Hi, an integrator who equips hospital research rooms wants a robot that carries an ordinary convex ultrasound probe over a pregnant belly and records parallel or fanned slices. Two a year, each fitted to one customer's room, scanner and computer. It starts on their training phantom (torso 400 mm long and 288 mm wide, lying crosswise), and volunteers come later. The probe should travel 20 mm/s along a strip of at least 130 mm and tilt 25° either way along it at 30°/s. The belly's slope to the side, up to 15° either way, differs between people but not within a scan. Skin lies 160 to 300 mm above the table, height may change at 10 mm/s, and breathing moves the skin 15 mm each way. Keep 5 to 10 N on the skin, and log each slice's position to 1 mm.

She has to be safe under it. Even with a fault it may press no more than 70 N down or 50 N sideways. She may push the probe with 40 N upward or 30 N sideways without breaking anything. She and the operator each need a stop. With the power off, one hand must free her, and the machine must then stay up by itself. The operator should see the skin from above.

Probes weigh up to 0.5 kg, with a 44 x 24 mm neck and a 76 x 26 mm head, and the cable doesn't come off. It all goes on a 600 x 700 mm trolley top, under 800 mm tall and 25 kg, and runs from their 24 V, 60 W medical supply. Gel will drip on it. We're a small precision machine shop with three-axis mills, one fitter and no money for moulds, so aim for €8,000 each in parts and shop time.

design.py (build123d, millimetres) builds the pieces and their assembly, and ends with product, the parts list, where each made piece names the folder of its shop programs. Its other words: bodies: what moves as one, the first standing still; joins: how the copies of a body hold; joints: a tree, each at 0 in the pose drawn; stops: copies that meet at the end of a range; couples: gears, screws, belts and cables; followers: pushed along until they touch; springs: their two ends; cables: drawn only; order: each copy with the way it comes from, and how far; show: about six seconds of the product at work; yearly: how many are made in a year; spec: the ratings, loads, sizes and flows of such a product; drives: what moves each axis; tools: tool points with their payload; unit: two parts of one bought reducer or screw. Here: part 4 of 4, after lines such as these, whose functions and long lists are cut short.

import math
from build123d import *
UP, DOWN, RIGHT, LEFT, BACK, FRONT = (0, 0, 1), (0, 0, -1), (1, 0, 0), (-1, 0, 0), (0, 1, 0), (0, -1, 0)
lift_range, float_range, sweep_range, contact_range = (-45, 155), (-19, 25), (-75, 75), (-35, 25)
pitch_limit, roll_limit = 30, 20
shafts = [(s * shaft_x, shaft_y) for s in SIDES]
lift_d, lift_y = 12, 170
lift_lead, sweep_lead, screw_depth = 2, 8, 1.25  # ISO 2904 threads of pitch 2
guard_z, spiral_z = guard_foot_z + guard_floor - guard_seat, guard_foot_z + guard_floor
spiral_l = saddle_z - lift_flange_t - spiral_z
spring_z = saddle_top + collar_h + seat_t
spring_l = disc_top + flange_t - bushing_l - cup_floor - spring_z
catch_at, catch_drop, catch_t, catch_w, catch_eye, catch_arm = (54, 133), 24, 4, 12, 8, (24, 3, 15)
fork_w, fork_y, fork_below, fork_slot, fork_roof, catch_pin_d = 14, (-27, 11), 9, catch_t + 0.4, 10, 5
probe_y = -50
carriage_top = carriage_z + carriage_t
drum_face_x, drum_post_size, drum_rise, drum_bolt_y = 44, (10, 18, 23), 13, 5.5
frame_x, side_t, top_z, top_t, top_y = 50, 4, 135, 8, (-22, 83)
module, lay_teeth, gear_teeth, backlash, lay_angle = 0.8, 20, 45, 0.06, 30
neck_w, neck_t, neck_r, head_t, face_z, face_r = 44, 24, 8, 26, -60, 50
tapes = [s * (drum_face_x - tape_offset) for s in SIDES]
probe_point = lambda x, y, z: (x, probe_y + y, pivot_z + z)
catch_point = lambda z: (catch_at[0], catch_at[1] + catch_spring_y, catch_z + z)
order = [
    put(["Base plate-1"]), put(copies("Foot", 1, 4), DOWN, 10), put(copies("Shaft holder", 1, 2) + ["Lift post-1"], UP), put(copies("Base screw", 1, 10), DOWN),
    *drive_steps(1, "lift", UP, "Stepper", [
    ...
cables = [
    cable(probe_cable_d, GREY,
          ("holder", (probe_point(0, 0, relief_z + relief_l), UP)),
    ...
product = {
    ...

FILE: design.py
    "stops": [
        {"joint": "lift", "at": lift_range[0], "between": ["Lift nut-1", "Guard tube-1"]},
        {"joint": "lift", "at": lift_range[1], "between": ["Screw bush-1", "Top stop washer-1"]},  # it stops the platform; the saddle can go on against the springs
        {"joint": "sweep", "at": sweep_range[0], "between": ["Sweep bushing-1", "Bumper ring-1"]},
        {"joint": "sweep", "at": sweep_range[1], "between": ["Sweep bushing-1", "Bumper ring-2"]},
        {"joint": "float", "at": float_range[0], "between": ["Spring cup-1", "Guide sleeve-1"]},
        {"joint": "contact", "at": contact_range[0], "between": ["Slide bushing-1", "Stop washer-3"]},
        {"joint": "contact", "at": contact_range[1], "between": ["Top plate-1", "Stop washer-1"]},
        {"joint": "roll", "at": -roll_limit, "between": ["Roll lock screw-1", "Gimbal ring-1"]},
        {"joint": "roll", "at": roll_limit, "between": ["Roll lock screw-1", "Gimbal ring-1"]},
    ],
    "couples": [
        {"follows": "lift screw", "drive": "lift", "ratio": -360 / lift_lead, "between": ["Lift screw-1", "Lift nut-1"], "unit": True},
        {"follows": "sweep screw", "drive": "sweep", "ratio": -360 / sweep_lead, "between": ["Sweep screw-1", "Sweep nut-1"], "unit": True},
        {"follows": "lay gear", "drive": "pitch", "ratio": -gear_teeth / lay_teeth, "between": ["Lay gear-1", "Pitch gear-1"]},
        {"follows": "gearmotor shaft", "drive": "lay gear", "between": ["Motor pulley-1", "Lay pulley-1"], "belt": "Belt-1"},
    ],
    "followers": [{"joint": "plunger", "between": ["Height plunger-1", "Top plate-1"], "toward": -1}, {"joint": "catch", "between": ["Catch-1", "Saddle-1"], "toward": -1}],
    "springs": [
        *({"copy": f"Platform spring-{k}", "from": ["saddle", (x, y, spring_z)], "to": ["platform", (x, y, spring_z + spring_l)]} for k, (x, y) in enumerate(shafts, 1)),
        *({"copy": f"Spring tape-{k}", "from": ["frame", probe_point(x, top_y[0], top_z + top_t / 2)], "to": ["carriage", (x, probe_y + top_y[0], carriage_top + drum_rise)]} for k, x in enumerate(tapes, 1)),
        {"copy": "Catch spring-1", "from": ["catch", catch_point(-catch_arm[1])], "to": ["platform", catch_point(fork_roof)]},
        {"copy": "Screw cover-1", "from": ["base", (0, lift_y, spiral_z)], "to": ["saddle", (0, lift_y, spiral_z + spiral_l)]},
    ],
    # Lift: 0.2 N m running and 0.3 N m at rest on a 2 mm lead at 25%. Going down it drives only the saddle, which stays 130 mm or more above the guard's foot, the post and the base.
    # Sweep: 0.06 N m running and 0.08 N m at rest on an 8 mm lead at 55 to 71%: it stalls at 34 to 45 N, and a hand can push it back with the power off.
    # Pitch: 0.12 N m, 0.13 at the current limit, through 5.6 to 1 at 85%; a scan asks 0.3 N m, and 10 N at the lens stalls it. The heads of two screws stop the ring 2 degrees past its range.
    "drives": [
        {"joint": "lift", "by": ["Stepper-1", "Stepper shaft-1"], "rated": 150, "peak": 230, "speed": 10},
        {"joint": "sweep", "by": ["Sweep stepper-1", "Sweep stepper shaft-1"], "rated": 30, "peak": 45, "speed": 20},
        {"joint": "pitch", "by": ["Gearmotor-1", "Gearmotor shaft-1"], "rated": 0.5, "peak": 0.62, "speed": 30},
    ],
    "tools": [{"on": "Probe-1", "at": probe_point(0, 0, face_z), "payload_kg": 0.5}],
    "cables": cables,
    "order": order,
    "show": [
        {"move": {"lift": 120, "contact": contact_range[0], "float": -4}, "seconds": 1},
        {"move": {"sweep": -75, "pitch": 30, "roll": -5}, "seconds": 0.8},
        {"move": {"lift": 0, "contact": -7.2, "float": 0, "pitch": 15}, "seconds": 1.2},
        *({"move": {"sweep": y, "pitch": -y / 5, "contact": z}, "seconds": 0.5, "steady": True} for y, z in ((-50, -2.6), (-25, -0.1), (0, 0.4), (25, -0.8), (50, -4), (75, -9.4))),
    ],
    "spec": {
        "grams": 19000,
        "volts": 24,
        "watts": 60,
        "loads": [{"on": "Probe-1", "newtons": newtons, "way": way, "at": probe_point(0, 0, face_z)} for newtons, way in ((40, UP), (30, RIGHT), (30, BACK))],  # a patient who rises or turns
    },
}
